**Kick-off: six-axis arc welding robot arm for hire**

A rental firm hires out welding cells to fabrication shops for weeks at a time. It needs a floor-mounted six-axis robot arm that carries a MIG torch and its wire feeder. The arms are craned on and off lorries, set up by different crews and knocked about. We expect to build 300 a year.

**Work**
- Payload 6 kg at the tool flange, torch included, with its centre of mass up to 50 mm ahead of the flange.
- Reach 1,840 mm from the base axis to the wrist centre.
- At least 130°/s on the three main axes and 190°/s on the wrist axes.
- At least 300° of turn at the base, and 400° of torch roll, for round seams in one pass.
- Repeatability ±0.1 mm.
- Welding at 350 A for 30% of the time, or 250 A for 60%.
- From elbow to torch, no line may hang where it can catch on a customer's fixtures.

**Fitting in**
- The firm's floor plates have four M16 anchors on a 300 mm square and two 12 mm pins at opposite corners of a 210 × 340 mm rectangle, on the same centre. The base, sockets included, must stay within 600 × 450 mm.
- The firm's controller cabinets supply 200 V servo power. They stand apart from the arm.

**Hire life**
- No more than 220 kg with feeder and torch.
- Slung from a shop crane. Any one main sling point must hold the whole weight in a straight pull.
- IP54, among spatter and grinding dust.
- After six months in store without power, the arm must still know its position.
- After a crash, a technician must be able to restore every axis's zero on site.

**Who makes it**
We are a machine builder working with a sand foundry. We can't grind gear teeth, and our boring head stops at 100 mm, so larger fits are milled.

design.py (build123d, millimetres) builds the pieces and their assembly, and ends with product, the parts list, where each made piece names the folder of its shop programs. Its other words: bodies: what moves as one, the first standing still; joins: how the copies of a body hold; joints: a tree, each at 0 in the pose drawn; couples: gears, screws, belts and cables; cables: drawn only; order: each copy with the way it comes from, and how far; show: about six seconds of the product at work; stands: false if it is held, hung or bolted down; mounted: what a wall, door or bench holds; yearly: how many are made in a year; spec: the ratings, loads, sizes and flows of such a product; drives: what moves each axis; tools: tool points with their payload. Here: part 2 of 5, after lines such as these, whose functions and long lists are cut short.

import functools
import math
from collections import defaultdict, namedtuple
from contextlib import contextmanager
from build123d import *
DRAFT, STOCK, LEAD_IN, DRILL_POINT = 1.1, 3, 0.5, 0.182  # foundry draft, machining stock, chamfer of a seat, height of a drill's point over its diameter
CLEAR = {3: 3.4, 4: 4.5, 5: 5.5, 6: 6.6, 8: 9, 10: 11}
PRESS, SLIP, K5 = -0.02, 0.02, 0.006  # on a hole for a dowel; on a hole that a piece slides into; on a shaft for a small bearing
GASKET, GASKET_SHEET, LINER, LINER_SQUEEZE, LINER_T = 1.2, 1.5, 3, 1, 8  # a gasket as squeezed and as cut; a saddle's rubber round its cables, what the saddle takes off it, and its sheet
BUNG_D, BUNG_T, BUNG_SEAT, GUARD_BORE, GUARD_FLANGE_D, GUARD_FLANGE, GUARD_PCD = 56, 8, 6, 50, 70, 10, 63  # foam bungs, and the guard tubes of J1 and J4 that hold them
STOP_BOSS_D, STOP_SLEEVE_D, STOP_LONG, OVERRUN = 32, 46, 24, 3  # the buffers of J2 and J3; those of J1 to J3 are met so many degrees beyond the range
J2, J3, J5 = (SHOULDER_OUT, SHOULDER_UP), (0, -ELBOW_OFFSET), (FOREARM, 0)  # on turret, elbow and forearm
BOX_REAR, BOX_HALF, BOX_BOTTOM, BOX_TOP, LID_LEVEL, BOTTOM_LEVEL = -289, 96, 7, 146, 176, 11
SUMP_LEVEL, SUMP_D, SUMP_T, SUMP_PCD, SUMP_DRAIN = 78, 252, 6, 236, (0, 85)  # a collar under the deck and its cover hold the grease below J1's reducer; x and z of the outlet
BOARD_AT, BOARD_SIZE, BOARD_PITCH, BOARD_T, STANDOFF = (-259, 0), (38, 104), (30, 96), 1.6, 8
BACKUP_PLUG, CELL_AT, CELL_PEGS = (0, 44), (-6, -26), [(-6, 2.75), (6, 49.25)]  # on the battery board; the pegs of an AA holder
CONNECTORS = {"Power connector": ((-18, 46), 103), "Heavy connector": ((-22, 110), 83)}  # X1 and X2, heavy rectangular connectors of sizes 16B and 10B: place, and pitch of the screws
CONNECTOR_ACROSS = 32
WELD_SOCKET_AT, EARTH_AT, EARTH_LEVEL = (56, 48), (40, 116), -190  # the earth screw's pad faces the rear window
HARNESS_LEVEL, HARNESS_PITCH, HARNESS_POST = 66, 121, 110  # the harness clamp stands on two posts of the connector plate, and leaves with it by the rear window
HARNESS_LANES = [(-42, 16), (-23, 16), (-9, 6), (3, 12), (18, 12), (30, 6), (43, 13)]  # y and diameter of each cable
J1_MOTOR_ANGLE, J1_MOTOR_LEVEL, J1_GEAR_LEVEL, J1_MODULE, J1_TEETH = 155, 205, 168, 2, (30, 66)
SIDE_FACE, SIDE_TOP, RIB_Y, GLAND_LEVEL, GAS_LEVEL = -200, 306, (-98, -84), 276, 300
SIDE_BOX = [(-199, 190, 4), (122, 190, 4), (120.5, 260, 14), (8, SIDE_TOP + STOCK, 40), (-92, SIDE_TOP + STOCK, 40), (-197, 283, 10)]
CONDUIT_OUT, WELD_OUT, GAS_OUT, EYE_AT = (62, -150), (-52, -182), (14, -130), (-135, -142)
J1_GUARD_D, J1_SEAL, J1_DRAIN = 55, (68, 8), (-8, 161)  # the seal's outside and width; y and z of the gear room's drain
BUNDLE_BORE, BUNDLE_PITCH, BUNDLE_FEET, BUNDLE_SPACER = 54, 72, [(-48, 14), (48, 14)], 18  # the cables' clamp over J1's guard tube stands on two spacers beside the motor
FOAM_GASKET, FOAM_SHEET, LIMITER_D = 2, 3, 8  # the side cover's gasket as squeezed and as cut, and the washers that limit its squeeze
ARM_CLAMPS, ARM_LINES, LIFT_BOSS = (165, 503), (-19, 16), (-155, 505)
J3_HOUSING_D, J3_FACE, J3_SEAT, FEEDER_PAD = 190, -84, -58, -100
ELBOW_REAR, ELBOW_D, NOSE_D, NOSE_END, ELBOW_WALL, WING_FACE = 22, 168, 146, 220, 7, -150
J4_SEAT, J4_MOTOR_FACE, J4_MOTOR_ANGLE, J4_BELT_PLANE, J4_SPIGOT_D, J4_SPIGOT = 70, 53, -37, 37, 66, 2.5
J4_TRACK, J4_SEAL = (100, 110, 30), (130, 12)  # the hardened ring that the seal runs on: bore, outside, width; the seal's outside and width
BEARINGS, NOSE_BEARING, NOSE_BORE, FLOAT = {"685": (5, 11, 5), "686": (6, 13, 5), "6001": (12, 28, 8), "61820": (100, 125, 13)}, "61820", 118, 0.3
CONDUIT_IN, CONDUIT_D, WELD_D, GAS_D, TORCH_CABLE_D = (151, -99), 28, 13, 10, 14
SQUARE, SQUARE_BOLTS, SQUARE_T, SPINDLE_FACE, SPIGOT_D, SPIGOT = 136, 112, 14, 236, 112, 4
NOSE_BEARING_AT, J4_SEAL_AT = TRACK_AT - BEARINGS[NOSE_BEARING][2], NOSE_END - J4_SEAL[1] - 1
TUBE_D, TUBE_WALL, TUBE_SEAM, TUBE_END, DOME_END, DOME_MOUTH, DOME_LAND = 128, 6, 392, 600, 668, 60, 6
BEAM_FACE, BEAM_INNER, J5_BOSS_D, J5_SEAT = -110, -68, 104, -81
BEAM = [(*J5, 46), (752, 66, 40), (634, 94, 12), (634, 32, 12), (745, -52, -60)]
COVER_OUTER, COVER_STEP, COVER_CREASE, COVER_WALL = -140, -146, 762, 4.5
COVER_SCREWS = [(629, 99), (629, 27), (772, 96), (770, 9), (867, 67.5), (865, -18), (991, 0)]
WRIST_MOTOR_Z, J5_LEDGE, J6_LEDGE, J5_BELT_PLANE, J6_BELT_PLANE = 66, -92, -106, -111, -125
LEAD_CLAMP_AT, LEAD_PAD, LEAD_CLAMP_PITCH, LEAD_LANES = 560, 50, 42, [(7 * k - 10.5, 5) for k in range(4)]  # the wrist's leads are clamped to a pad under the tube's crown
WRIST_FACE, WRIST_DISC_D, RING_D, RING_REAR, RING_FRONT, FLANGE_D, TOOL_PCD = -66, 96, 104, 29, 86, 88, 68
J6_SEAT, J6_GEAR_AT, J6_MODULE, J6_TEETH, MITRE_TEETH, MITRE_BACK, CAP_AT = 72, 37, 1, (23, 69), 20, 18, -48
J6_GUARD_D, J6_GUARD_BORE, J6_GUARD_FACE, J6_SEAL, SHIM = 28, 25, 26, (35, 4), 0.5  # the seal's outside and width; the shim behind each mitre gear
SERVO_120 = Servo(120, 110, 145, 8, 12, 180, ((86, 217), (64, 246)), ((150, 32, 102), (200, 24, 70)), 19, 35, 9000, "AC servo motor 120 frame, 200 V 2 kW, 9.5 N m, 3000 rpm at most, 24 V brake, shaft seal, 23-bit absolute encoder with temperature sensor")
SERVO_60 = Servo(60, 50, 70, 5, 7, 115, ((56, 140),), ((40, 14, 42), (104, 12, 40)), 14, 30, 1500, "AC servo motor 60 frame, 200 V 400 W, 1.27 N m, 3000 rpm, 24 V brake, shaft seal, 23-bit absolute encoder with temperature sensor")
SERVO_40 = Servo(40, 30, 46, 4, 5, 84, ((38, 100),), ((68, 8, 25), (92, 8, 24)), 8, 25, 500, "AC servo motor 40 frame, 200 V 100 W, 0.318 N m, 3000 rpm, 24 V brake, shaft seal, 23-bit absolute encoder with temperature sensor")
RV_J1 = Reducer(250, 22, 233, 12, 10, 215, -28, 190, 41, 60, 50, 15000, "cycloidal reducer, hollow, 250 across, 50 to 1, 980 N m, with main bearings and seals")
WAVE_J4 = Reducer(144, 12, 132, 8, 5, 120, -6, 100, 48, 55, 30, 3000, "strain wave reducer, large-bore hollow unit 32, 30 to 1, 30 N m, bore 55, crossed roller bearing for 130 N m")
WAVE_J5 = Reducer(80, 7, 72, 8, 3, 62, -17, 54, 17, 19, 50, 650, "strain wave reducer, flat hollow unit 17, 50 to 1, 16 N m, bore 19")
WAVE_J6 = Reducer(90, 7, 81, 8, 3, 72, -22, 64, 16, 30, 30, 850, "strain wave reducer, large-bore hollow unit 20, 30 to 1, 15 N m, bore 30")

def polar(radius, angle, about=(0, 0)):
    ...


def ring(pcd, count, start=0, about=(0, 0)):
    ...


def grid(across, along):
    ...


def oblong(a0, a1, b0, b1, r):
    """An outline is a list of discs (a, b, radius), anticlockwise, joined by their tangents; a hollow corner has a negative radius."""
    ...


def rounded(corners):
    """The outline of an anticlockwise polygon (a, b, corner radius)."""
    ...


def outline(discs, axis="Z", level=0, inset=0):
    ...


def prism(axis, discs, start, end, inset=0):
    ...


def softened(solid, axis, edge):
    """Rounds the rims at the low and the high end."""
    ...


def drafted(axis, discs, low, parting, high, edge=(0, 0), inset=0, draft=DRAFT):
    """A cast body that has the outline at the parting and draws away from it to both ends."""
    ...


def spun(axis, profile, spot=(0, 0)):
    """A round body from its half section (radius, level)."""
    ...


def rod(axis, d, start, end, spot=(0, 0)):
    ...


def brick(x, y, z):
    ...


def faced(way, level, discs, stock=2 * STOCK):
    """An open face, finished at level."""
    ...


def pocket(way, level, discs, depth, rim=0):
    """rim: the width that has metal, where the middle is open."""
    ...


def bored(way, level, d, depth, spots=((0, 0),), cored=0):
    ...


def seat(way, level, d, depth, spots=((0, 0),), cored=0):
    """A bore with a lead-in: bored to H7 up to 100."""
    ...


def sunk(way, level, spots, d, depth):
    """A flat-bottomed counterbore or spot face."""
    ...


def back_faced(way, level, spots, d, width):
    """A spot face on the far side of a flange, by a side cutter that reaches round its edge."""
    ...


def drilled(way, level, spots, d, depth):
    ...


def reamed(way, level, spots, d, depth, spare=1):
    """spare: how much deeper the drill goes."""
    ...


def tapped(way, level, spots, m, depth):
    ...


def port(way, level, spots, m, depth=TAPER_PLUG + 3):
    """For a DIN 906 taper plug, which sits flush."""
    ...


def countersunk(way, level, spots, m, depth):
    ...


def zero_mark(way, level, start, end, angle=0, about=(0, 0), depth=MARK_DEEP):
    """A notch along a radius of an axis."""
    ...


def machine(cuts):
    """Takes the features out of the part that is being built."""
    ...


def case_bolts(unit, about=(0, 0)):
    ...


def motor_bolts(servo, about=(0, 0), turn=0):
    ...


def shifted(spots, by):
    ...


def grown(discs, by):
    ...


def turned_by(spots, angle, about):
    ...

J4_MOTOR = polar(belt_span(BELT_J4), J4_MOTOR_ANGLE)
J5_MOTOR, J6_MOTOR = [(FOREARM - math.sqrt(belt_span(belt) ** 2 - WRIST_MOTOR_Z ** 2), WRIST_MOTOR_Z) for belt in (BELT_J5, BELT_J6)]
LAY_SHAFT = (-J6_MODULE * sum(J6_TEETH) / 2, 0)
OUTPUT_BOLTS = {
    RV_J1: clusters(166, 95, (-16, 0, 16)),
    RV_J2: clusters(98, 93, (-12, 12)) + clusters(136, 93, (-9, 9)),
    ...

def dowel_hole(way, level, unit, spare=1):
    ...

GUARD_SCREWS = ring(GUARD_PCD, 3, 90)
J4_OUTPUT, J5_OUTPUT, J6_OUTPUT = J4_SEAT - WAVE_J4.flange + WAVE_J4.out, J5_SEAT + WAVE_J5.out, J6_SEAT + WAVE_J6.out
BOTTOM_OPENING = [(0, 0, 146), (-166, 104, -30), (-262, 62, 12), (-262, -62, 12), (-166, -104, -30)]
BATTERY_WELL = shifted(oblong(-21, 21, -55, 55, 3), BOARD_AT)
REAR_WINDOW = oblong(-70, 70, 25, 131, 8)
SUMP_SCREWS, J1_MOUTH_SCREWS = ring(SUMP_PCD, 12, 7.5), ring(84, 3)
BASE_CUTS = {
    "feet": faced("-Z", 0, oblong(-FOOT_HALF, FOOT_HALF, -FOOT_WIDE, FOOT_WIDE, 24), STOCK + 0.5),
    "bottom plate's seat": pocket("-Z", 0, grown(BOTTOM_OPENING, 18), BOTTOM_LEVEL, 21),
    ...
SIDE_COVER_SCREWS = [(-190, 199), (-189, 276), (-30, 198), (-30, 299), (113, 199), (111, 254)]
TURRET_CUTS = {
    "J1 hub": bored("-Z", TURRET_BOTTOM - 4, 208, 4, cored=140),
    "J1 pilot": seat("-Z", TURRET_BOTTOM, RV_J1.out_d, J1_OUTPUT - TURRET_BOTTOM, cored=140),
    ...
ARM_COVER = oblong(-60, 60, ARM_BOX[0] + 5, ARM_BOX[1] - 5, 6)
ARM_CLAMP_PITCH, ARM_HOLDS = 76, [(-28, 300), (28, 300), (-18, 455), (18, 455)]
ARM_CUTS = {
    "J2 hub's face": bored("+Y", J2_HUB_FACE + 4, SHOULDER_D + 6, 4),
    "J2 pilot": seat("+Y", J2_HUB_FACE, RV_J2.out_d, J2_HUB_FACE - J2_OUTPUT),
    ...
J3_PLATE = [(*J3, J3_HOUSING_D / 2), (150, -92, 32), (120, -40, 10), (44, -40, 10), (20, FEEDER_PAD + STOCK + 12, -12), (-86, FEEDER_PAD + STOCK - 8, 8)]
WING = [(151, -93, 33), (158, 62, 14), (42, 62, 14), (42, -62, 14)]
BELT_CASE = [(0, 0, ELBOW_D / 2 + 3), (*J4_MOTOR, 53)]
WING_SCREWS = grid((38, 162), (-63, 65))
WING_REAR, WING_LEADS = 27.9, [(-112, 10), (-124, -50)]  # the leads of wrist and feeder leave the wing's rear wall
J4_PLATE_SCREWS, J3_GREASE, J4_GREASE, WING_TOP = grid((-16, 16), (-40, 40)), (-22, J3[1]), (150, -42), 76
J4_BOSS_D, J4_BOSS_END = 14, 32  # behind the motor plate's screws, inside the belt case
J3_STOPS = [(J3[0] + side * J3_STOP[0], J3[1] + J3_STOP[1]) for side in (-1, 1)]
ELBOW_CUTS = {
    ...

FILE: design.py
    "belt cover's screws": tapped("-X", ELBOW_REAR, [polar(82, a) for a in (55, 115, 175, 235)] + [polar(48, J4_MOTOR_ANGLE + a, J4_MOTOR) for a in (-55, 55)], 4, 9),
    "nose": bored("+X", NOSE_END + 4, NOSE_D + 6, 4, cored=NOSE_BORE),
    "J4 seal's seat": seat("+X", NOSE_END, J4_SEAL[0], NOSE_END - J4_SEAL_AT, cored=NOSE_BORE),
    "nose bearing's seat": seat("+X", J4_SEAL_AT, BEARINGS[NOSE_BEARING][1], J4_SEAL_AT - NOSE_BEARING_AT + FLOAT, cored=NOSE_BORE),  # a little deep, for the reducer places the spindle endwise
    "J4 zero mark": zero_mark("+X", NOSE_END, SQUARE / 2, NOSE_D / 2 + 7),
    "J4 nipple's seat": sunk("+Z", WING_TOP + 4, [J4_GREASE], 12, 4),
    "J4 grease nipple": tapped("+Z", WING_TOP, [J4_GREASE], 6, 15),
    "J4 grease outlet": port("+Y", ELBOW_D / 2, [(J4_GREASE[0] - 10, 0)], 8),
    "J4 motor's pad": pocket("+X", J4_MOTOR_FACE + 4, turned_by(oblong(-29.5, 32, -53, 53, 5.5), J4_MOTOR_ANGLE, J4_MOTOR), 4),
    "J4 plate's screws": tapped("+X", J4_MOTOR_FACE, turned_by(J4_PLATE_SCREWS, J4_MOTOR_ANGLE, J4_MOTOR), 5, 15.5),
    "feeder's pad": pocket("+Z", FEEDER_PAD + 4, oblong(-104, 0, -96, 10, 11), 4),
    "feeder's screws": tapped("+Z", FEEDER_PAD, grid((-80, -52), (-46, -26)), 6, 13),
    "gland": tapped("-Y", WING_FACE, [CONDUIT_IN], 32, 14.5),  # outboard, where the lower arm can't pinch the conduit
    "J3 plug's seat": sunk("-X", -J3_HOUSING_D / 2 - 1, [J3_GREASE], 20, 4),  # lets old grease out
    "J3 grease way": drilled("-X", -J3_HOUSING_D / 2 + 3, [J3_GREASE], 8.5, 36),
    "J3 grease hole": tapped("-X", -J3_HOUSING_D / 2 + 3, [J3_GREASE], 10, 13),
    "rear lead ways": drilled("-X", WING_REAR, WING_LEADS, 18, 19),
}


def elbow_recess():  # cores out the plate between J3 and the wing, from the left
    return drafted("Y", [(57, -120, 13.5)], -56, 0, 0, edge=(5, 0), draft=2)


@functools.cache
def elbow_skin():
    with BuildPart() as skin:
        add(spun("X", [(0, 40), (ELBOW_D / 2, 40), (ELBOW_D / 2, 156), (NOSE_D / 2, 196), (NOSE_D / 2, NOSE_END + STOCK), (0, NOSE_END + STOCK)]))
        add(softened(prism("X", BELT_CASE, ELBOW_REAR - STOCK, J4_MOTOR_FACE - 1), "X", (0, 3)))
        add(prism("X", turned_by(oblong(-20, 20, -49, 49, 6), J4_MOTOR_ANGLE, J4_MOTOR), 48, J4_MOTOR_FACE + STOCK) & prism("X", BELT_CASE, 40, 60, 3.5))  # J4 motor's pad, clear of the tips of the motor's screws
        add(rod("X", 58, 48, J4_MOTOR_FACE + STOCK, J4_MOTOR))  # closes round the pulley's way
        add(drafted("Y", J3_PLATE, J3_FACE + 1, 0, -2, edge=(4, 0)))
        add(drafted("Y", [(*J3_STOPS[0], STOP_SLEEVE_D / 2 - 3)], J3_FACE + 1, 0, -2))  # lobe of the rear stop
        add([softened(rod("Y", STOP_BOSS_D, J3_FACE - STOP_LONG - 1, J3_FACE + 2, spot), "Y", (2, 0)) for spot in J3_STOPS])
        add(rod("Y", 170, J3_FACE - STOCK, -60, J3))
        add(drafted("Y", shifted(oblong(-58, 58, -58, 57, 9), J3), -8, 0, STOCK))
        add(drafted("Y", WING, WING_FACE - STOCK, 0, -2, inset=-2))
        add(elbow_recess(), mode=Mode.SUBTRACT)
    return skin.part


@functools.cache
def elbow_room():
    with BuildPart() as wing:
        add(prism("Y", WING, WING_FACE + 8, -12, ELBOW_WALL + 1))
        add(prism("Y", oblong(36, 164, -66, 68, 10), WING_FACE - 30, WING_FACE + 12))
        add([rod("Y", 15, WING_FACE - 3.5, WING_FACE + 24, spot) for spot in WING_SCREWS], mode=Mode.SUBTRACT)
        add([rod("X", ELBOW_D + 1, 0, 200), rod("Y", 48, WING_FACE, WING_FACE + 11, CONDUIT_IN)], mode=Mode.SUBTRACT)
    with BuildPart() as room:
        add(wing.part.solids().sort_by(SortBy.VOLUME)[-1])
        add(prism("X", BELT_CASE, -5, 47.5, 10))
        for along, across in J4_PLATE_SCREWS:  # each boss runs into the wall
            add(prism("X", turned_by([(along, reach * across, J4_BOSS_D / 2) for reach in (1, 1.3)], J4_MOTOR_ANGLE, J4_MOTOR), J4_BOSS_END, J4_MOTOR_FACE), mode=Mode.SUBTRACT)
        add(spun("X", [(0, 30), (75, 30), (75, J4_SEAT - STOCK), (57, J4_SEAT - STOCK), (57, 88), (76, 92), (76, 154), (NOSE_BORE / 2, NOSE_BEARING_AT - 6), (NOSE_BORE / 2, 250), (0, 250)]))
        add(spun("Y", [(0, -112), (78, -112), (78, J3_SEAT - STOCK), (62, J3_SEAT - STOCK), (62, -22), (57, -17), (18, -17), (18, 28), (0, 28)], J3))
        add(drafted("Y", [(102, -165, 8), (114, -148, 8), (97, -156, 5)], -112, -112, -14, edge=(0, 4), draft=0.5))  # pocket behind the front rib
    return room.part


@functools.cache
def elbow_casting():
    return elbow_skin().cut(elbow_room())


def make_elbow_housing():
    with BuildPart() as elbow:
        add(elbow_casting())
        machine(ELBOW_CUTS)
    return elbow.part


# ---------------------------------------------------------------- J4 spindle and forearm tube
SQUARE_FLANGE = oblong(-SQUARE / 2, SQUARE / 2, -SQUARE / 2, SQUARE / 2, 12)
CORNER_BOLTS = grid((-SQUARE_BOLTS / 2, SQUARE_BOLTS / 2), (-SQUARE_BOLTS / 2, SQUARE_BOLTS / 2))
DOWEL = [(38, -58)]  # clocks each square flange
SPINDLE_BORE, SPINDLE_WEB, LOAD_RING_T, JOURNAL_D = 88, 10, 10, J4_TRACK[0] + 0.02  # the journal is m5, for the nose bearing and the seal's track
SPINDLE_PILOT_D = J4_SPIGOT_D - 0.05  # f7 in the reducer's output, which leaves the pin room to find its hole
SPINDLE = [(28, J4_OUTPUT - J4_SPIGOT), (J4_SPIGOT_D / 2 - LEAD_IN, J4_OUTPUT - J4_SPIGOT), (SPINDLE_PILOT_D / 2, J4_OUTPUT - J4_SPIGOT + LEAD_IN), (SPINDLE_PILOT_D / 2, J4_OUTPUT),
           (47.5, J4_OUTPUT), (48.5, J4_OUTPUT + 1), (48.5, NOSE_BEARING_AT - 6), (JOURNAL_D / 2, NOSE_BEARING_AT - 1), (JOURNAL_D / 2, SPINDLE_FACE - SQUARE_T),
           (100, SPINDLE_FACE - SQUARE_T), (100, SPINDLE_FACE), (SPIGOT_D / 2 - 0.02, SPINDLE_FACE), (SPIGOT_D / 2 - 0.02, SPINDLE_FACE + SPIGOT - LEAD_IN), (SPIGOT_D / 2 - LEAD_IN, SPINDLE_FACE + SPIGOT),
           (SPINDLE_BORE / 2, SPINDLE_FACE + SPIGOT), (SPINDLE_BORE / 2, J4_OUTPUT + SPINDLE_WEB), (28, J4_OUTPUT + SPINDLE_WEB)]
SPINDLE_CUTS = {
    "reducer's bolt holes": drilled("-X", J4_OUTPUT, OUTPUT_BOLTS[WAVE_J4], CLEAR[5], SPINDLE_WEB + 1),
    "reducer's dowel": dowel_hole("-X", J4_OUTPUT, WAVE_J4, spare=0),
    "J4 zero mark": zero_mark("+X", SPINDLE_FACE, SQUARE / 2 - 4, SQUARE / 2 + 8, depth=SQUARE_T + 0.5),
    "tube's screws": tapped("+X", SPINDLE_FACE, CORNER_BOLTS, 8, SQUARE_T + 2.5),
    "dowel": reamed("+X", SPINDLE_FACE, DOWEL, 6 + PRESS, SQUARE_T + 1),
}
LOOP_AT, LOOP_HALF, LOOP_TOP, LOOP_T = SPINDLE_FACE + 1, 56, 104, 12
BACK_STOCK, BACK_FACES, BACK_CUTTER = 2, ring(202, 4, 45), (63, 6)  # each corner of the tube's flanges is spot-faced from behind for its washer
LEAD_SCREWS, LEAD_GRIP, LEAD_LINER_T = grid((LEAD_CLAMP_AT,), (-LEAD_CLAMP_PITCH / 2, LEAD_CLAMP_PITCH / 2)), 8, 5
TUBE_CUTS = {
    "root face": faced("-X", SPINDLE_FACE, SQUARE_FLANGE, STOCK + 0.5),
    "root pilot": seat("-X", SPINDLE_FACE, SPIGOT_D, SPIGOT + 1, cored=106),
    "root spot faces": back_faced("-X", SPINDLE_FACE + SQUARE_T, BACK_FACES, *BACK_CUTTER),
    "root bolt holes": drilled("-X", SPINDLE_FACE, CORNER_BOLTS, CLEAR[8], SQUARE_T + 1),
    "root dowel": reamed("-X", SPINDLE_FACE, DOWEL, 6 + SLIP, 9),
    "front face": faced("+X", TUBE_END, SQUARE_FLANGE, STOCK + 0.5),
    "front pilot": seat("+X", TUBE_END, SPIGOT_D, SPIGOT + 1, cored=106),
    "front spot faces": back_faced("+X", TUBE_END - SQUARE_T, BACK_FACES, *BACK_CUTTER),
    "front bolt holes": drilled("+X", TUBE_END, CORNER_BOLTS, CLEAR[8], SQUARE_T + 1),
    "front dowel": reamed("+X", TUBE_END, DOWEL, 6 + PRESS, 9),
    "loop's screws": tapped("+Z", SQUARE / 2, [(LOOP_AT + LOOP_T / 2, y) for y in (-41, 41)], 5, 12),
    "lead clamp's spot faces": sunk("+Z", LEAD_PAD + LEAD_GRIP + 5, LEAD_SCREWS, 8, 5),
    "lead clamp's screw holes": drilled("+Z", LEAD_PAD + LEAD_GRIP, LEAD_SCREWS, CLEAR[4], LEAD_GRIP + 1),
}


@functools.cache
def spindle_skin():
    parting = SPINDLE_FACE + STOCK
    with BuildPart() as skin:
        add(drafted("X", [(0, 0, JOURNAL_D / 2 + 3.5)], J4_OUTPUT - J4_SPIGOT - STOCK, parting, parting))
        add(drafted("X", [(0, 0, SPIGOT_D / 2 + STOCK)], parting - 1, parting, parting + SPIGOT))
        add(drafted("X", SQUARE_FLANGE, SPINDLE_FACE - SQUARE_T - STOCK, parting, parting))
    return skin.part


@functools.cache
def spindle_room():
    return spun("X", [(0, J4_OUTPUT - 35), (25, J4_OUTPUT - 35), (25, J4_OUTPUT + SPINDLE_WEB + STOCK), (SPINDLE_BORE / 2 - 2.5, J4_OUTPUT + SPINDLE_WEB + STOCK), (SPINDLE_BORE / 2 - 2.5, SPINDLE_FACE + 40), (0, SPINDLE_FACE + 40)])


def make_spindle():
    with BuildPart() as spindle:
        add(spindle_skin())
        add(spun("X", SPINDLE), mode=Mode.INTERSECT)
        machine(SPINDLE_CUTS)
    return spindle.part


@functools.cache
def tube_skin():
    r, root = TUBE_D / 2, SPINDLE_FACE + SQUARE_T
    with BuildPart() as skin:
        add(spun("X", [(0, root - 2), (r + 3, root - 2), (r + 3, root + 4), (r, root + 45), (r, TUBE_SEAM), (r - 1, TUBE_SEAM + 1), (r - 1, TUBE_END - 45), (r + 2, TUBE_END - 18), (r + 2, TUBE_END - 10), (0, TUBE_END - 10)]))
        add(prism("X", SQUARE_FLANGE, SPINDLE_FACE - STOCK, root + BACK_STOCK))
        add(prism("X", SQUARE_FLANGE, TUBE_END - SQUARE_T - BACK_STOCK, TUBE_END + STOCK))
    return skin.part


@functools.cache
def tube_room():
    r, mouth = TUBE_D / 2 - TUBE_WALL - 0.5, SPIGOT_D / 2 - STOCK
    bore = spun("X", [(0, SPINDLE_FACE - 45), (mouth, SPINDLE_FACE - 45), (mouth, SPINDLE_FACE + 12), (r, SPINDLE_FACE + 30), (r, TUBE_END - 30), (mouth, TUBE_END - 12), (mouth, TUBE_END + 45), (0, TUBE_END + 45)])
    return bore - prism("Y", rounded([(LEAD_CLAMP_AT + x, LEAD_PAD + z, 3) for x, z in ((-11, 0), (11, 0), (31, 20), (-31, 20))]), -40, 40)  # the lead clamp's pad


@functools.cache
def tube_casting():
    return tube_skin().cut(tube_room())


def make_forearm_tube():
    with BuildPart() as tube:
        add(tube_casting())
        machine(TUBE_CUTS)
    return tube.part


# ---------------------------------------------------------------- Forearm head and its side cover
WRIST_PLATE_SCREWS, J5_MARK = [(0, -26), (0, 26)], 55
J5_ROOM_D, J5_WALL, POCKET_END = WAVE_J5.d + 2, 7, 30  # the room of J5's flange is open to the air, and this wall parts it from the beam's pocket, which ends in this radius
BEAM_POCKET = [(*polar(J5_ROOM_D / 2 + J5_WALL + POCKET_END, 164, J5), POCKET_END), (800, 50, 36)]
HEAD_CUTS = {
    "flange": faced("-X", TUBE_END, SQUARE_FLANGE, STOCK + 0.5),
    "centring ring's seat": seat("-X", TUBE_END, SPIGOT_D, SPIGOT + 1, cored=102),
    "tube's screws": tapped("-X", TUBE_END, CORNER_BOLTS, 8, SQUARE_T + 2.5),
    "dowel": reamed("-X", TUBE_END, DOWEL, 6 + SLIP, 8),
    "cover's face": faced("-Y", BEAM_FACE, oblong(620, 998, -48, 108, 5), STOCK + 0.5),
    "J6 motor's ledge": pocket("-Y", J6_LEDGE - 4, shifted(oblong(-29, 29, -33.5, 33.5, 5.5), J6_MOTOR), 4),
    "J5 motor's ledge": pocket("-Y", J5_LEDGE - 4, shifted(oblong(-29, 29, -33.5, 33.5, 5.5), J5_MOTOR), 4),
    "J6 plate's screws": tapped("-Y", J6_LEDGE, shifted(WRIST_PLATE_SCREWS, J6_MOTOR), 4, 9),
    "J5 plate's screws": tapped("-Y", J5_LEDGE, shifted(WRIST_PLATE_SCREWS, J5_MOTOR), 4, 9),
    "cover's screws": tapped("-Y", BEAM_FACE, COVER_SCREWS, 4, 10),
    "J5 rim": bored("+Y", BEAM_INNER + 4, J5_BOSS_D + 6, 4, [J5], cored=56),
    "J5 flange's room": bored("+Y", BEAM_INNER, J5_ROOM_D, BEAM_INNER - J5_SEAT, [J5], cored=56),
    "J5 pilot": seat("+Y", J5_SEAT, WAVE_J5.pilot, 16, [J5], cored=56),
    "J5 reducer's screws": tapped("+Y", J5_SEAT, case_bolts(WAVE_J5, J5), 3, 8),
    "J5 zero mark": zero_mark("+Y", BEAM_INNER, WRIST_DISC_D / 2 - 3, J5_BOSS_D / 2 + 14, J5_MARK, J5),
}


@functools.cache
def head_skin():
    root = TUBE_END + SQUARE_T
    with BuildPart() as skin:
        add(prism("X", SQUARE_FLANGE, TUBE_END - STOCK, root))
        add(spun("X", [(0, root - 4), (62, root - 4), (61, root + 6), (53, 645), (45, 662), (39, DOME_END), (0, DOME_END)]))  # dome
        add(drafted("Y", oblong(622, 764, 36, 100, 10), BEAM_INNER - 2, BEAM_INNER, 24, edge=(0, 7)))  # motor box
        add(drafted("Y", rounded([(608, -24, 5), (660, -12, 14), (700, 44, 5), (608, 60, 5)]), -76, BEAM_INNER, -20, edge=(5, 0)))  # buttress
        add(drafted("Y", BEAM, BEAM_FACE - STOCK, BEAM_INNER, BEAM_INNER, inset=-0.8))
        add(drafted("Y", [(*J5, J5_BOSS_D / 2)], -97, BEAM_INNER, BEAM_INNER + STOCK, edge=(4, 0)))
        add(drafted("Y", shifted(turned_by(oblong(40, 60, -6, 6, 3), J5_MARK, (0, 0)), J5), -100, BEAM_INNER, BEAM_INNER))  # rib of the zero mark
    return skin.part


@functools.cache
def head_room():
    with BuildPart() as room:
        add(prism("Y", BEAM, BEAM_FACE - 28, J5_LEDGE - STOCK, 6))
        add(brick((600, J6_MOTOR[0] + 28), (J6_LEDGE - STOCK, -80), (0, 120)), mode=Mode.SUBTRACT)
        add([rod("Y", 11, BEAM_FACE - 3.5, -80, spot) for spot in COVER_SCREWS], mode=Mode.SUBTRACT)
        add(softened(prism("Y", BEAM_POCKET, -100, BEAM_INNER - 6), "Y", (0, 4)))
        add(prism("Y", oblong(636, 757, WRIST_MOTOR_Z - 21.5, WRIST_MOTOR_Z + 21.5, 3), -120, 17))
        add(spun("X", [(0, TUBE_END - 40), (51, TUBE_END - 40), (51, 622), (45, 644), (36, 658), (34, DOME_END - DOME_LAND), (DOME_MOUTH / 2, DOME_END - DOME_LAND),
                       (DOME_MOUTH / 2, DOME_END), (34, DOME_END), (34, 695), (0, 695)]))
        add(prism("Z", oblong(630, 658, -44, 15, 5), 6, 70))  # motor leads rise from the dome
        add(rod("Y", 56, -120, BEAM_INNER + 25, J5))
    return room.part


@functools.cache
def head_casting():
    return head_skin().cut(head_room())


def make_forearm_head():
    with BuildPart() as head:
        add(head_casting())
        machine(HEAD_CUTS)
    return head.part


COVER_FACE = BEAM_FACE - GASKET
COVER_CUTS = {
    "rim": faced("+Y", COVER_FACE, oblong(620, 998, -48, 108, 5), STOCK + 0.5),
    "screw notches": sunk("-Y", COVER_STEP - 1, COVER_SCREWS, 9, COVER_FACE - 8 - COVER_STEP + 1),
    "screw holes": drilled("-Y", COVER_FACE - 8, COVER_SCREWS, CLEAR[4], 8.1),
}


@functools.cache
def cover_skin():
    with BuildPart() as skin:
        add(drafted("Y", BEAM, COVER_FACE - 6, COVER_FACE + STOCK, COVER_FACE + STOCK))
        add(drafted("Y", BEAM, COVER_OUTER, COVER_FACE, COVER_FACE - 2, edge=(3, 0), draft=9))
        add(drafted("Y", rounded([(629, 27, 6), (COVER_CREASE, 15, 4), (COVER_CREASE + 1, 98, 4), (629, 99, 6)]), COVER_STEP, COVER_OUTER + 3, COVER_OUTER + 3, edge=(2, 0), draft=9))
    return skin.part

@functools.cache
def cover_room():
    with BuildPart() as room:
        add(drafted("Y", BEAM, COVER_OUTER + 4, COVER_FACE, COVER_FACE + 25, edge=(2, 0), inset=COVER_WALL, draft=7))
        add(drafted("Y", oblong(640, 755, 30, 92, 8), COVER_STEP + 4.5, COVER_OUTER + 8, COVER_OUTER + 8, edge=(2, 0)))
        add([rod("Y", 15, COVER_STEP, COVER_FACE + 3.5, spot) for spot in COVER_SCREWS], mode=Mode.SUBTRACT)
    return room.part


@functools.cache
def cover_casting():
    return cover_skin().cut(cover_room())


def make_side_cover():
    with BuildPart() as cover:
        add(cover_casting())
        machine(COVER_CUTS)
    return cover.part


# ---------------------------------------------------------------- Wrist housing
LAY_BEARING_AT, WRIST_INNER, WRIST_NECK, SLEEVE_FLANGE_D, SLEEVE_SEAT = 26, -27, 35, 38, 2.5
SLEEVE_SCREWS, J6_GUARD_SCREWS, MITRE_GREASE, SPUR_GREASE = ring(30.5, 2, 90), ring(37, 3), (20, LAY_SHAFT[0]), (J6_GEAR_AT + 7, 0)
WRIST_GRIP, THICK_WASHER, J6_LINER_SCREWS = 8, (7, 4), ring(39, 3, 60)  # the wall under the J5 screws, and their hard washers' outside and thickness
CAP_RING, CAP_GLAND, CAP_FLANGE, CAP_SCREWS = (28, 1.5), (30.4, 2), 3, [(0, -19), (0, 19)]  # the cap's O-ring, and the diameter and depth of its recess
CAP_OUTLINE = [disc for spot in CAP_SCREWS for disc in ((*spot, 4), (0, 0, 17.5))]
WRIST_CUTS = {
    "J5 face": faced("-Y", WRIST_FACE, [(0, 0, WRIST_DISC_D / 2 + 1)], STOCK + 0.5),
    "J5 pilot": seat("-Y", WRIST_FACE, WAVE_J5.out_d, J5_OUTPUT - WRIST_FACE),
    "sleeve's seat": seat("-Y", J5_OUTPUT, SLEEVE_FLANGE_D, SLEEVE_SEAT),
    "sleeve's screws": tapped("-Y", J5_OUTPUT + SLEEVE_SEAT, SLEEVE_SCREWS, 3, 6.5),
    "J5 dowel": dowel_hole("-Y", J5_OUTPUT, WAVE_J5),
    "J5 zero mark": zero_mark("-Y", WRIST_FACE, WRIST_DISC_D / 2 - 6, WRIST_DISC_D / 2 + 6, J5_MARK),
    "mitre gear's room": sunk("-Y", J5_OUTPUT + SLEEVE_SEAT, [(0, 0)], 24, 12.5),
    "J5 bolt holes": drilled("-Y", J5_OUTPUT, OUTPUT_BOLTS[WAVE_J5], CLEAR[3], WRIST_GRIP + 1),
    "J5 counterbores": sunk("+Y", WRIST_INNER + 1, OUTPUT_BOLTS[WAVE_J5], THICK_WASHER[0] + 0.5, WRIST_INNER + 1 - J5_OUTPUT - WRIST_GRIP),
    "cap's face": faced("-X", CAP_AT, shifted(grown(CAP_OUTLINE, 3.5), LAY_SHAFT), STOCK + 0.5),
    "pinion's room": sunk("-X", CAP_AT, [LAY_SHAFT], 26, J6_GEAR_AT + 11 - CAP_AT),  # its edge is the shoulder of the 6001 bearing
    "O-ring's recess": seat("-X", CAP_AT, *CAP_GLAND, [LAY_SHAFT]),
    "lay shaft's bore": seat("-X", CAP_AT + CAP_GLAND[1], 28.02, LAY_BEARING_AT + 8 - CAP_AT - CAP_GLAND[1], [LAY_SHAFT], cored=26),
    "cap's screws": tapped("-X", CAP_AT, shifted(CAP_SCREWS, LAY_SHAFT), 3, 8),
    "front face": faced("+X", RING_FRONT, [(0, 0, RING_D / 2)], STOCK + 0.5),
    "J6 flange's room": bored("+X", RING_FRONT, WAVE_J6.d + 2, RING_FRONT - J6_SEAT, cored=66),
    "J6 pilot": seat("+X", J6_SEAT, WAVE_J6.pilot, J6_SEAT - RING_REAR - 6, cored=22),
    "guard tube's face": bored("-X", J6_GUARD_FACE - 4, 48, 4, cored=22),
    "guard tube's seat": seat("-X", J6_GUARD_FACE, J6_GUARD_D, RING_REAR + 10 - J6_GUARD_FACE, cored=22),
    "guard tube's screws": tapped("-X", J6_GUARD_FACE, J6_GUARD_SCREWS, 3, 6),
    "liner's screws": tapped("-X", J6_GUARD_FACE, J6_LINER_SCREWS, 3, 6),
    "J6 zero mark": zero_mark("+X", RING_FRONT, FLANGE_D / 2 - 2, RING_D / 2 + 6),
    "mitre gears' grease inlet": port("+Z", WRIST_NECK, [MITRE_GREASE], 8, 10),
    "mitre gears' grease outlet": port("-Z", -WRIST_NECK, [MITRE_GREASE], 8, 10),
    "mitre gears' grease way": drilled("+Z", WRIST_NECK, [MITRE_GREASE], 5, 2 * WRIST_NECK - 10),
    "spur gears' grease inlet": port("+Z", RING_D / 2, [SPUR_GREASE], 8, 15),
    "spur gears' grease outlet": port("-Z", -RING_D / 2, [SPUR_GREASE], 8, 15),
    "J6 reducer's screws": tapped("+X", J6_SEAT, case_bolts(WAVE_J6), 3, 8),
}


@functools.cache
def wrist_skin():
    r = RING_D / 2
    with BuildPart() as skin:
        add(spun("X", [(0, RING_REAR), (r - 9, RING_REAR), (r - 3, RING_REAR + 2.5), (r, RING_REAR + 9), (r, RING_FRONT + STOCK), (0, RING_FRONT + STOCK)]))
        add(spun("Y", [(0, WRIST_FACE - STOCK), (WRIST_DISC_D / 2, WRIST_FACE - STOCK), (WRIST_DISC_D / 2, -57), (38, -52), (33, WRIST_INNER - 4), (29, WRIST_INNER), (0, WRIST_INNER)]))
        add(drafted("Z", oblong(0, 62, -64.5, WRIST_INNER - 1, 9), -WRIST_NECK, 0, WRIST_NECK, edge=(8, 8)))  # neck
        web = prism("X", [(0, 0, r - 1), (-55, WRIST_NECK - 9, 8), (-55, 9 - WRIST_NECK, 8)], RING_REAR, RING_FRONT)
        add(web & drafted("Z", oblong(RING_REAR + 5, 60, -80, 0, 4), -r, 0, r))  # blends the neck into the ring
        add([prism("X", shifted(grown(CAP_OUTLINE, 1), LAY_SHAFT), CAP_AT - STOCK, 0), rod("X", 46, J6_GUARD_FACE - 2.5, RING_REAR + 1)])
    return skin.part


@functools.cache
def wrist_room():
    return spun("X", [(0, RING_REAR - 20), (11, RING_REAR - 20), (11, RING_REAR + 6 + STOCK), (33, RING_REAR + 6 + STOCK), (33, RING_FRONT + 35), (0, RING_FRONT + 35)])


@functools.cache
def wrist_casting():
    return wrist_skin().cut(wrist_room())


def make_wrist_housing():
    with BuildPart() as wrist:
        add(wrist_casting())
        machine(WRIST_CUTS)
    return wrist.part


# ---------------------------------------------------------------- Sheet and plate
def plate(discs, thickness, holes=(), windows=(), cuts=None):
    """A flat piece on z = 0; holes are (spots, diameter)."""
    with BuildPart() as sheet:
        with BuildSketch():
            add(Face(outline(discs)))
            for spots, d in holes:
                with Locations(*spots):
                    Circle(d / 2, mode=Mode.SUBTRACT)
            for window in windows:
                add(Face(outline(window)), mode=Mode.SUBTRACT)
        extrude(amount=thickness)
        machine(cuts or {})
    return sheet.part


def slot(spot, travel, d):
    return [(spot[0] - travel / 2, spot[1], d / 2), (spot[0] + travel / 2, spot[1], d / 2)]


Angle = namedtuple("Angle", "width foot leg t corner foot_holes leg_holes")  # outside sizes; holes are (distance from the heel, y, diameter)


def angle(size):
    """One bend of inner radius t: the foot lies along x on z = 0, the leg stands at x = 0."""
    with BuildPart() as bracket:
        with BuildSketch(Plane.XZ) as side:
            Polygon((0, 0), (size.foot, 0), (size.foot, size.t), (size.t, size.t), (size.t, size.leg), (0, size.leg), align=None)
            fillet(side.vertices().sort_by_distance((0, 0))[0], 2 * size.t)
            fillet(side.vertices().sort_by_distance((size.t, size.t))[0], size.t)
        extrude(amount=size.width / 2, both=True)
        fillet(bracket.edges().filter_by(Axis.Z).group_by(Axis.X)[-1] + bracket.edges().filter_by(Axis.X).group_by(Axis.Z)[-1], size.corner)
        add([rod("Z", d, 0, size.t, (x, y)) for x, y, d in size.foot_holes] + [rod("X", d, 0, size.t, (y, z)) for z, y, d in size.leg_holes], mode=Mode.SUBTRACT)
    return bracket.part


def liner_room(lanes):
    """Left, right and height of the rubber round these cables (place, diameter)."""
    return min(x - d / 2 for x, d in lanes) - LINER, max(x + d / 2 for x, d in lanes) + LINER, max(d for _, d in lanes) + 2 * LINER


def clamp_screws(pitch, middle=0):
    return [(middle + side * pitch / 2, CLAMP_T / 2) for side in (-1, 1)]


SHEET, PANEL, CONNECTOR_T, MOTOR_PLATE = 2, 3, 4, 5
REAR_PANEL, BOTTOM_PANEL = oblong(-87, 87, 11.5, 144.5, 6), grown(BOTTOM_OPENING, 17)
CONNECTOR_SCREWS = [spot for at, along in CONNECTORS.values() for spot in shifted(grid((-along / 2, along / 2), (-CONNECTOR_ACROSS / 2, CONNECTOR_ACROSS / 2)), at)]
SOCKET_PITCH = 36
SOCKET_SCREWS = shifted([(0, -SOCKET_PITCH / 2), (0, SOCKET_PITCH / 2)], WELD_SOCKET_AT)
CONNECTOR_PLATE_CUTS = {"connectors' screws": tapped("+Z", CONNECTOR_T, CONNECTOR_SCREWS + SOCKET_SCREWS, 4, CONNECTOR_T + 1.5)}
BOARD_HOLES = grid(*[(-v / 2, v / 2) for v in BOARD_PITCH])
LID = shifted(oblong(-30, 30, -71, 71, 6), BOARD_AT)
LID_CUTS = {"standoffs": tapped("+Z", PANEL, shifted(BOARD_HOLES, BOARD_AT), 3, PANEL + 1)}
CLIP_AT, SADDLE_AT, CLIP_REACH, GAS_RUN, SIDE_GROMMET = -2, -236, 16, 232, (72, 250)
TURRET_COVER = rounded([(-252, 197, 4), (-199, 197, 1), (-199, 191, 2), (121, 191, 4), (119.5, 260, 14), (8, SIDE_TOP + 2, 40), (-92, SIDE_TOP + 2, 40), (-197, 283, 8), (-197, 264, 2), (-252, 264, 4)])
CLIP_SCREWS = [(CLIP_AT, GAS_RUN - CLIP_REACH), (SADDLE_AT, GAS_RUN - CLIP_REACH), (SADDLE_AT, GAS_RUN + CLIP_REACH)]
TIE_SCREWS = [(0, 288), (46, 267)]
BAR_T = 15
BAR_CUTS = {
    "bolt holes": drilled("+Z", BAR_T, TURRET_CUTS["lifting bar's screws"].shape, CLEAR[8], BAR_T + 1),
    "eye bolt": tapped("+Z", BAR_T, [EYE_AT], 10, BAR_T + 3),
}
CLAMP_T, CLAMP_EAR, HARNESS_BAR_T = 15, 10, 5
HARNESS_POSTS, HARNESS_FOOT = grid((-HARNESS_PITCH / 2, HARNESS_PITCH / 2), (21,)), HARNESS_LEVEL - liner_room(HARNESS_LANES)[2] / 2
HARNESS_CLAMP_AT = BOX_REAR - GASKET + HARNESS_POST + CLAMP_T / 2
CLAMP_CUTS = {"screw holes": drilled("+Y", CLAMP_EAR, clamp_screws(ARM_CLAMP_PITCH, -2), CLEAR[5], CLAMP_EAR + 1)}
HARNESS_CLAMP_CUTS = {"screws": tapped("-Y", 0, clamp_screws(HARNESS_PITCH), 5, 12.5), "posts' holes": drilled("+Z", CLAMP_T, HARNESS_POSTS, CLEAR[5], CLAMP_T + 1)}
LEAD_CLAMP_CUTS = {"screws": tapped("-Y", 0, clamp_screws(LEAD_CLAMP_PITCH), 4, 9.5)}
BUNDLE_CLAMP_CUTS = {"screws": tapped("-Y", 0, clamp_screws(BUNDLE_PITCH), 5, 11.5), "spacers' holes": drilled("+Z", CLAMP_T, BUNDLE_FEET, CLEAR[5], CLAMP_T + 1)}
BUNDLE_CAP_CUTS = {"screw holes": drilled("-Y", -CLAMP_EAR, clamp_screws(BUNDLE_PITCH), CLEAR[5], CLAMP_EAR + 1)}
LINE_BRACKET_AT = (66, 30)
LINE_BRACKET = Angle(64, 34, 44, 2, 5, [(22, -22, CLEAR[5]), (22, 22, CLEAR[5])], [(23, -14, 19), (23, 14, 19)])
BRACKET_SCREWS = shifted([hole[:2] for hole in LINE_BRACKET.foot_holes], LINE_BRACKET_AT)
WING_COVER, PLUG_BLOCK = oblong(28, 172, -74, 75, 9), (40, 51)  # a plug block's side and height
WRIST_BLOCK, MOTOR_BLOCK = (116, -16), (72, -44)  # one for the wrist's four leads, one for the five of J3, J4 and the feeder
PLUG_BLOCK_SCREWS = [(0, -13), (0, 13)]
BELT_COVER_CUTS = {"guard tube's screws": tapped("+Z", PANEL, GUARD_SCREWS, 3, PANEL + 1)}
J4_PLATE_CUTS = {"motor's screws": tapped("+Z", MOTOR_PLATE, motor_bolts(SERVO_60), 5, MOTOR_PLATE + 2)}
WRIST_PLATE_CUTS = {"motor's screws": tapped("+Z", MOTOR_PLATE, motor_bolts(SERVO_40, turn=90), 4, MOTOR_PLATE + 1.5)}
LOOP_CUTS = {"screw holes": drilled("+Y", LOOP_TOP, [(y, LOOP_T / 2) for _, y in TUBE_CUTS["loop's screws"].shape], CLEAR[5], LOOP_TOP - SQUARE / 2 + 1),
             "tie holes": drilled("+Z", LOOP_T, grid((-31, 31), (LOOP_TOP - 7,)), 5, LOOP_T + 1)}
FEEDER_BOLTS, FEEDER_MIDDLE, FEEDER_EDGE, INSULATOR_T = grid((-220, -135), (-6, 18)), -140, 50, 6
FEEDER_BRACKET = Angle(200, 106, 36, 5, 8, [(FEEDER_EDGE - y, FEEDER_MIDDLE - x, CLEAR[6]) for x, y in ELBOW_CUTS["feeder's screws"].shape] + [(FEEDER_EDGE - y, FEEDER_MIDDLE - x, 10.2) for x, y in FEEDER_BOLTS], [])


def make_bottom_plate():
    return plate(BOTTOM_PANEL, PANEL, [(BASE_CUTS["bottom plate's screws"].shape, CLEAR[5])])


def make_bottom_gasket():
    return plate(BOTTOM_PANEL, GASKET_SHEET, [(BASE_CUTS["bottom plate's screws"].shape, CLEAR[5])], [BOTTOM_OPENING])


def make_connector_gasket():
    return plate(REAR_PANEL, GASKET_SHEET, [(BASE_CUTS["connector plate's screws"].shape, CLEAR[5])], [REAR_WINDOW])


def make_connector_plate():
    openings = [shifted(oblong(8.5 - along / 2, along / 2 - 8.5, -18, 18, 2), at) for at, along in CONNECTORS.values()]
    return plate(REAR_PANEL, CONNECTOR_T, [(BASE_CUTS["connector plate's screws"].shape + shifted(HARNESS_POSTS, (0, HARNESS_FOOT)), CLEAR[5]), ([WELD_SOCKET_AT], 23)], openings, CONNECTOR_PLATE_CUTS)


def make_lid_gasket():
    return plate(LID, GASKET_SHEET, [(BASE_CUTS["lid's screws"].shape, CLEAR[5])], [BATTERY_WELL])


def make_battery_lid():
    return plate(LID, PANEL, [(BASE_CUTS["lid's screws"].shape, CLEAR[5])], cuts=LID_CUTS)


def make_battery_board():
    return plate(oblong(-BOARD_SIZE[0] / 2, BOARD_SIZE[0] / 2, -BOARD_SIZE[1] / 2, BOARD_SIZE[1] / 2, 2), BOARD_T, [(BOARD_HOLES, 3.2), (shifted(CELL_PEGS, CELL_AT), 2.65)])


def make_turret_cover():
    return plate(TURRET_COVER, PANEL, [(SIDE_COVER_SCREWS + CLIP_SCREWS + TIE_SCREWS, CLEAR[5]), ([SIDE_GROMMET], 26)])


def make_turret_gasket():
    rim, window = [grown(rounded([(a, b, max(r, inset + 3)) for a, b, r in SIDE_BOX]), -inset) for inset in (1, 17)]
    return plate(rim, FOAM_SHEET, [(SIDE_COVER_SCREWS, LIMITER_D)], [window])


def make_tie_plate():
    """Lies along the cover's slope; a user's own lines are tied to it."""
    return plate([(*spot, 11) for spot in TIE_SCREWS], SHEET, [(TIE_SCREWS, CLEAR[5])])


def make_lifting_bar():
    return plate(oblong(EYE_AT[0] - 24, -24, EYE_AT[1] - 24, EYE_AT[1] + 24, 8), BAR_T, cuts=BAR_CUTS)


def make_arm_cover():
    return plate(ARM_COVER, SHEET, [(ARM_CUTS["cover's screws"].shape + ARM_CUTS["clamps' screws"].shape, CLEAR[5])])


def saddle(lanes, cuts):
    """A bar with an arch that squeezes the liner, and an ear at each end."""
    ((left, _), (right, _)), (start, end, high) = cuts["screw holes"].shape, liner_room(lanes)
    arch = [(start, 0, 1), (start, high, 3), (end, high, 3), (end, 0, 1)]
    back = [(right + 7, 0, 1), (right + 7, CLAMP_EAR, 2), (right - 6.5, CLAMP_EAR, 1), (right - 6.5, high + 6, 7), (left + 6.5, high + 6, 7), (left + 6.5, CLAMP_EAR, 1), (left - 7, CLAMP_EAR, 2), (left - 7, 0, 1)]
    return plate(rounded(arch + back), CLAMP_T, cuts=cuts)


def cradle(lanes, cuts):
    """A block with a notch for the liner, and a thread in each leg."""
    (_, (screw, _)), (start, end, high) = cuts["screws"].shape, liner_room(lanes)
    half = 2 * screw + start
    return plate(rounded([(start, 0, 1), (start, high, 3), (end, high, 3), (end, 0, 1), (half, 0, 2), (half, high + 6, 3), (-half, high + 6, 3), (-half, 0, 2)]), CLAMP_T, cuts=cuts)


def liner(lanes, thickness=LINER_T):
    """Two or three lie side by side in a clamp. Each is slit with a knife to go round its cables; the slits are left out."""
    start, end, high = liner_room(lanes)
    return plate(oblong(start, end, -LINER_SQUEEZE / 2, high + LINER_SQUEEZE / 2, 3), thickness, [([(x, high / 2)], d) for x, d in lanes])


ARM_LANES = list(zip(ARM_LINES, (WELD_D, GAS_D)))


def make_cable_clamp():
    return saddle(ARM_LANES, CLAMP_CUTS)


def make_cable_liner():
    return liner(ARM_LANES)


def make_harness_clamp():
    return cradle(HARNESS_LANES, HARNESS_CLAMP_CUTS)


def make_harness_bar():
    half = HARNESS_PITCH / 2
    return plate(oblong(-half - 7.5, half + 7.5, -LINER_T, LINER_T, 3), HARNESS_BAR_T, [([(-half, 0), (half, 0)], CLEAR[5])])


def make_harness_liner():
    return liner(HARNESS_LANES)


def make_lead_clamp():  # holds the wrist's four leads in the forearm, beyond the twist of J4
    return cradle(LEAD_LANES, LEAD_CLAMP_CUTS)


def make_lead_liner():
    return liner(LEAD_LANES, LEAD_LINER_T)


def make_elbow_cover():
    return plate(WING_COVER, PANEL, [(WING_SCREWS + BRACKET_SCREWS + shifted(PLUG_BLOCK_SCREWS, WRIST_BLOCK) + shifted(PLUG_BLOCK_SCREWS, MOTOR_BLOCK), CLEAR[5])])


def make_elbow_gasket():
    return plate(WING_COVER, GASKET_SHEET, [(WING_SCREWS, CLEAR[5])], [oblong(46, 154, -65, 67, 6)])


def make_line_bracket():
    return angle(LINE_BRACKET)


def make_belt_cover():
    return plate(BELT_CASE, PANEL, [(ELBOW_CUTS["belt cover's screws"].shape, CLEAR[4]), ([(0, 0)], 54)], cuts=BELT_COVER_CUTS)


def make_j4_motor_plate():
    return plate(oblong(-31, 33, -49, 49, 6), MOTOR_PLATE, [([(0, 0)], SERVO_60.pilot + 0.3)], [slot(spot, 4, CLEAR[5]) for spot in J4_PLATE_SCREWS], J4_PLATE_CUTS)


def make_wrist_motor_plate():
    return plate(oblong(-26, 26, -33, 33, 6), MOTOR_PLATE, [([(0, 0)], SERVO_40.pilot + 0.3)], [slot(spot, 5, CLEAR[4]) for spot in WRIST_PLATE_SCREWS], WRIST_PLATE_CUTS)


def make_loop_bracket():
    foot, inner, under = SQUARE / 2, LOOP_HALF - 22, LOOP_TOP - 14
    corner = [(LOOP_HALF, LOOP_TOP - 14, 3), (LOOP_HALF - 9.5, LOOP_TOP, 2)]
    return plate(rounded([(-LOOP_HALF, foot, 1), (-inner, foot, 1), (-inner, under, 8), (inner, under, 8), (inner, foot, 1), (LOOP_HALF, foot, 1), *corner, *[(-y, z, r) for y, z, r in corner[::-1]]]), LOOP_T, cuts=LOOP_CUTS)


def make_side_gasket():
    with BuildPart() as gasket:
        with BuildSketch():
            add(Face(outline(BEAM)))
            add(Face(outline(BEAM, inset=6)), mode=Mode.SUBTRACT)
            with Locations(*COVER_SCREWS):
                Circle(4.8)
                Circle(CLEAR[4] / 2, mode=Mode.SUBTRACT)
        extrude(amount=GASKET_SHEET)
    return gasket.part


# Foam bungs close the hollow axes against dust and spatter. Each is slit with a knife to go round its cables; the slits are left out
WRIST_LEADS_AT = -17
J1_LANES = [(-3, -15), (14, -7), (7, 18), (15, 9), (-5, 17), (-16, 10), (-16, -5)]  # in the order of HARNESS_LANES


def make_j1_bung():
    return plate([(0, 0, BUNG_D / 2 + 0.5)], BUNG_T, [([lane], d) for lane, (_, d) in zip(J1_LANES, HARNESS_LANES)])


def make_bundle_clamp():  # holds all seven cables on the turret, beyond the twist of J1
    return plate(rounded([(-56, 0, 2), (56, 0, 2), (56, 22, 6), (18, 33, 20), (-18, 33, 20), (-56, 22, 6)]), CLAMP_T, [([(0, 0)], BUNDLE_BORE)], cuts=BUNDLE_CLAMP_CUTS)


def make_bundle_cap():
    right = [(BUNDLE_PITCH / 2 - 6, -33, 18), (BUNDLE_PITCH / 2 - 6, -CLAMP_EAR, 1), (BUNDLE_PITCH / 2 + 7, -CLAMP_EAR, 2), (BUNDLE_PITCH / 2 + 7, 0, 1)]
    return plate(rounded(right + [(-x, y, r) for x, y, r in right[::-1]]), CLAMP_T, [([(0, 0)], BUNDLE_BORE)], cuts=BUNDLE_CAP_CUTS)


def make_bundle_liner():  # slit like the bung
    return plate([(0, 0, (BUNDLE_BORE + LINER_SQUEEZE) / 2)], LINER_T, [([lane], d) for lane, (_, d) in zip(J1_LANES, HARNESS_LANES)])


def make_j4_bung():
    return plate([(0, 0, BUNG_D / 2 + 0.5)], BUNG_T, [([(0, 0)], TORCH_CABLE_D)], [shifted(oblong(-5.5, 5.5, -5.5, 5.5, 2.5), (-WRIST_LEADS_AT, 0))])


def make_bung_ring():  # squeezes a bung into its guard tube's mouth
    return plate([(0, 0, GUARD_FLANGE_D / 2 + 0.5)], SHEET, [([(0, 0)], GUARD_BORE), (GUARD_SCREWS, CLEAR[3])])


def make_feeder_bracket():
    return angle(FEEDER_BRACKET)


def make_feeder_insulator():  # keeps the welding current out of the bearings
    return plate(oblong(-236, -119, -20, 32, 5), INSULATOR_T, [(FEEDER_BOLTS, CLEAR[6])])


# ---------------------------------------------------------------- Turned pieces: half sections (radius, z), anticlockwise
def revolved(profile, cuts=None):
    """A third number at a corner is the radius of the bulging arc that leads to it."""
    with BuildPart() as piece:
        with BuildSketch(Plane.XZ):
            with BuildLine():
                for start, (r, z, *arc) in zip(profile[-1:] + profile, profile):
                    if arc:
                        RadiusArc(start[:2], (r, z), -arc[0])
                    else:
                        Line(start[:2], (r, z))
            make_face()
        revolve(axis=Axis.Z)
        machine(cuts or {})
    return piece.part


def bell_mouth(bore, face, radius, degrees, lip):
    """From the face into the bore: a rounded lip, then the arc that a cable is bent over."""
    sine, cosine = math.sin(math.radians(degrees)), math.cos(math.radians(degrees))
    r, z = bore / 2 + radius * (1 - cosine), face - lip * (1 - sine)
    return [(r + lip * cosine, face), (r, z, lip), (bore / 2, z - radius * sine, radius)]


def broken(profile, *corners, size=LEAD_IN):
    """The half section with the corners at these positions chamfered."""
    out = []
    for k, here in enumerate(profile):
        beside = [Vector(profile[(k + step) % len(profile)][:2]) - Vector(here[:2]) for step in (-1, 1)]
        out += [tuple(Vector(here) + way.normalized() * size)[:2] for way in beside] if k in corners else [here]
    return out


BACKLASH = {J1_MODULE: 0.02, J6_MODULE: 0.06}  # off each tooth, in modules. The J1 gears are finish-hobbed in toughened steel; those of J6 are hardened as hobbed, where a gear shop would grind them


def tooth_gaps(module, teeth, start, end):
    """What the hob takes from a blank: 20 degree involute teeth, the first on x."""
    pitch = module * teeth / 2
    base, root, tip = pitch * math.cos(math.radians(20)), pitch - 1.25 * module, pitch + module + 0.2
    roll = lambda r: math.degrees(math.sqrt(max(r * r / base / base - 1, 0)) - math.acos(min(base / r, 1)))
    half = lambda r: math.degrees((math.pi / 2 + BACKLASH[module]) * module / 2 / pitch) + roll(r) - roll(pitch)
    gaps = []
    for k in range(teeth):
        middle = 360 * (k + 0.5) / teeth
        left, right = [[Vector(*polar(r, middle + side * half(r)), start) for r in (root, (root + pitch) / 2, pitch, (pitch + tip) / 2, tip)] for side in (1, -1)]
        rim = [Edge.make_three_point_arc(*flank[k:k + 3]) for flank in (left, right) for k in (0, 2)] + [Edge.make_line(left[k], right[k]) for k in (0, -1)]
        gaps.append(Solid.extrude(Face(Wire(rim)), (0, 0, end - start)))
    return gaps


def tip_radius(module, teeth):
    return module * (teeth / 2 + 1)


KEY, KEY_TOP, PINION_FACE, GEAR_FACE, SHAFT_SHOULDER = 6, 12.3, 18, 16, 6  # DIN 6885 key on a 19 shaft
PINION_LONG = J1_MOTOR_LEVEL - SHAFT_SHOULDER - J1_GEAR_LEVEL
J1_PINION = broken([(SERVO_120.shaft / 2 + 0.01, 0), (tip_radius(J1_MODULE, J1_TEETH[0]), 0), (tip_radius(J1_MODULE, J1_TEETH[0]), PINION_FACE), (18, PINION_FACE), (18, PINION_LONG), (SERVO_120.shaft / 2 + 0.01, PINION_LONG)], 1, 2, 4, 5)
J1_INPUT_D, J1_INPUT_BOLTS, J1_SEAL_AT = 90, ring(78, 6), GEAR_FACE - J1_SEAL[1]
J1_GEAR = broken([(J1_INPUT_D / 2 + 0.01, 0), (tip_radius(J1_MODULE, J1_TEETH[1]), 0), (tip_radius(J1_MODULE, J1_TEETH[1]), GEAR_FACE), (J1_SEAL[0] / 2, GEAR_FACE), (J1_SEAL[0] / 2, J1_SEAL_AT),
                  (RV_J1.bore / 2, J1_SEAL_AT), (RV_J1.bore / 2, 2), (J1_INPUT_D / 2 + 0.01, 2)], 0, 1, 2, 3)
J1_GEAR_CUTS = {"bolt holes": drilled("+Z", GEAR_FACE, J1_INPUT_BOLTS, CLEAR[5], GEAR_FACE - 1)}
# The guard tubes of J1 and J6 are hardened and ground, for a lip seal runs on each and shuts the grease in.
BUNG_MOUTH = [(GUARD_FLANGE_D / 2, 0), (GUARD_FLANGE_D / 2, GUARD_FLANGE), (BUNG_D / 2, GUARD_FLANGE), (BUNG_D / 2, GUARD_FLANGE - BUNG_SEAT), (GUARD_BORE / 2, GUARD_FLANGE - BUNG_SEAT)]
SUMP_SEAL_AT = 3  # over the sump cover's underside
J1_TRACK = (J1_GUARD_D / 2 - 0.01, SUMP_LEVEL - SUMP_T + SUMP_SEAL_AT - J1_MOTOR_LEVEL)  # radius, and lower end
J1_GUARD = broken([(GUARD_BORE / 2, J1_TRACK[1]), (J1_TRACK[0] - 0.8, J1_TRACK[1]), (J1_TRACK[0], J1_TRACK[1] + 2.5), (J1_TRACK[0], 0), *BUNG_MOUTH], 0, 8)
J4_GUARD_LONG = 113  # past the heads of the spindle's screws
J4_GUARD = broken([(GUARD_BORE / 2, -J4_GUARD_LONG), (26.8, -J4_GUARD_LONG), (26.8, 0), *BUNG_MOUTH], 0, 1, 7)
GUARD_CUTS = {"screw holes": drilled("+Z", GUARD_FLANGE, GUARD_SCREWS, CLEAR[3], GUARD_FLANGE + 1)}
J6_TRACK, J6_GUARD_FLANGE = (J6_GUARD_D / 2 - 0.01, J6_GUARD_FACE - J6_OUTPUT - J6_SEAL[1] - 2), 3
J6_GUARD = broken([(J6_GUARD_BORE / 2, J6_TRACK[1]), J6_TRACK, (J6_TRACK[0], 0), (23, 0), (23, J6_GUARD_FLANGE), (J6_GUARD_BORE / 2, J6_GUARD_FLANGE)], 0, 1, 5)
J6_GUARD_CUTS = {"screw holes": countersunk("+Z", J6_GUARD_FLANGE, J6_GUARD_SCREWS, 3, J6_GUARD_FLANGE + 1), "liner's screw holes": drilled("+Z", J6_GUARD_FLANGE, J6_LINER_SCREWS, CLEAR[3], J6_GUARD_FLANGE + 1)}
# Acetal mouths keep the cables off the steel of both hardened guard tubes; their screws' heads lie under the face
MOUTH_T, MOUTH_SUNK, J6_LINER_BORE, J6_LINER_D, J6_LINER_END = 10, 4, 20, 50, J6_TRACK[1] - J6_GUARD_FLANGE - 2
J6_LINER = broken([(J6_LINER_BORE / 2, J6_LINER_END), *[(J6_GUARD_BORE / 2 - 0.1, z) for z in (J6_LINER_END, 0)], (J6_LINER_D / 2, 0), (J6_LINER_D / 2, MOUTH_T),
                   *bell_mouth(J6_LINER_BORE, MOUTH_T, 2.5 * TORCH_CABLE_D, 25, 3)], 0, 1, 4, size=0.8)
J6_LINER_CUTS, J1_MOUTH_CUTS = [{"counterbores": sunk("+Z", MOUTH_T, spots, 6, MOUTH_SUNK), "screw holes": drilled("+Z", MOUTH_T - MOUTH_SUNK, spots, CLEAR[3], MOUTH_T - MOUTH_SUNK + 1)} for spots in (J6_LINER_SCREWS, J1_MOUTH_SCREWS)]
J1_MOUTH_BORE, SUMP_BORE, SUMP_HUB_D, SUMP_SPIGOT = GUARD_BORE - 1, J1_GUARD_D + 3, 94, 2
J1_MOUTH = broken([(J1_MOUTH_BORE / 2, -SUMP_SPIGOT), *[(SUMP_BORE / 2 - 0.1, z) for z in (-SUMP_SPIGOT, 0)], (SUMP_HUB_D / 2, 0), (SUMP_HUB_D / 2, MOUTH_T), *bell_mouth(J1_MOUTH_BORE, MOUTH_T, 14, 30, 8)], 0, 1, 4)
SUMP_HUB = SUMP_SEAL_AT + J1_SEAL[1] + LEAD_IN
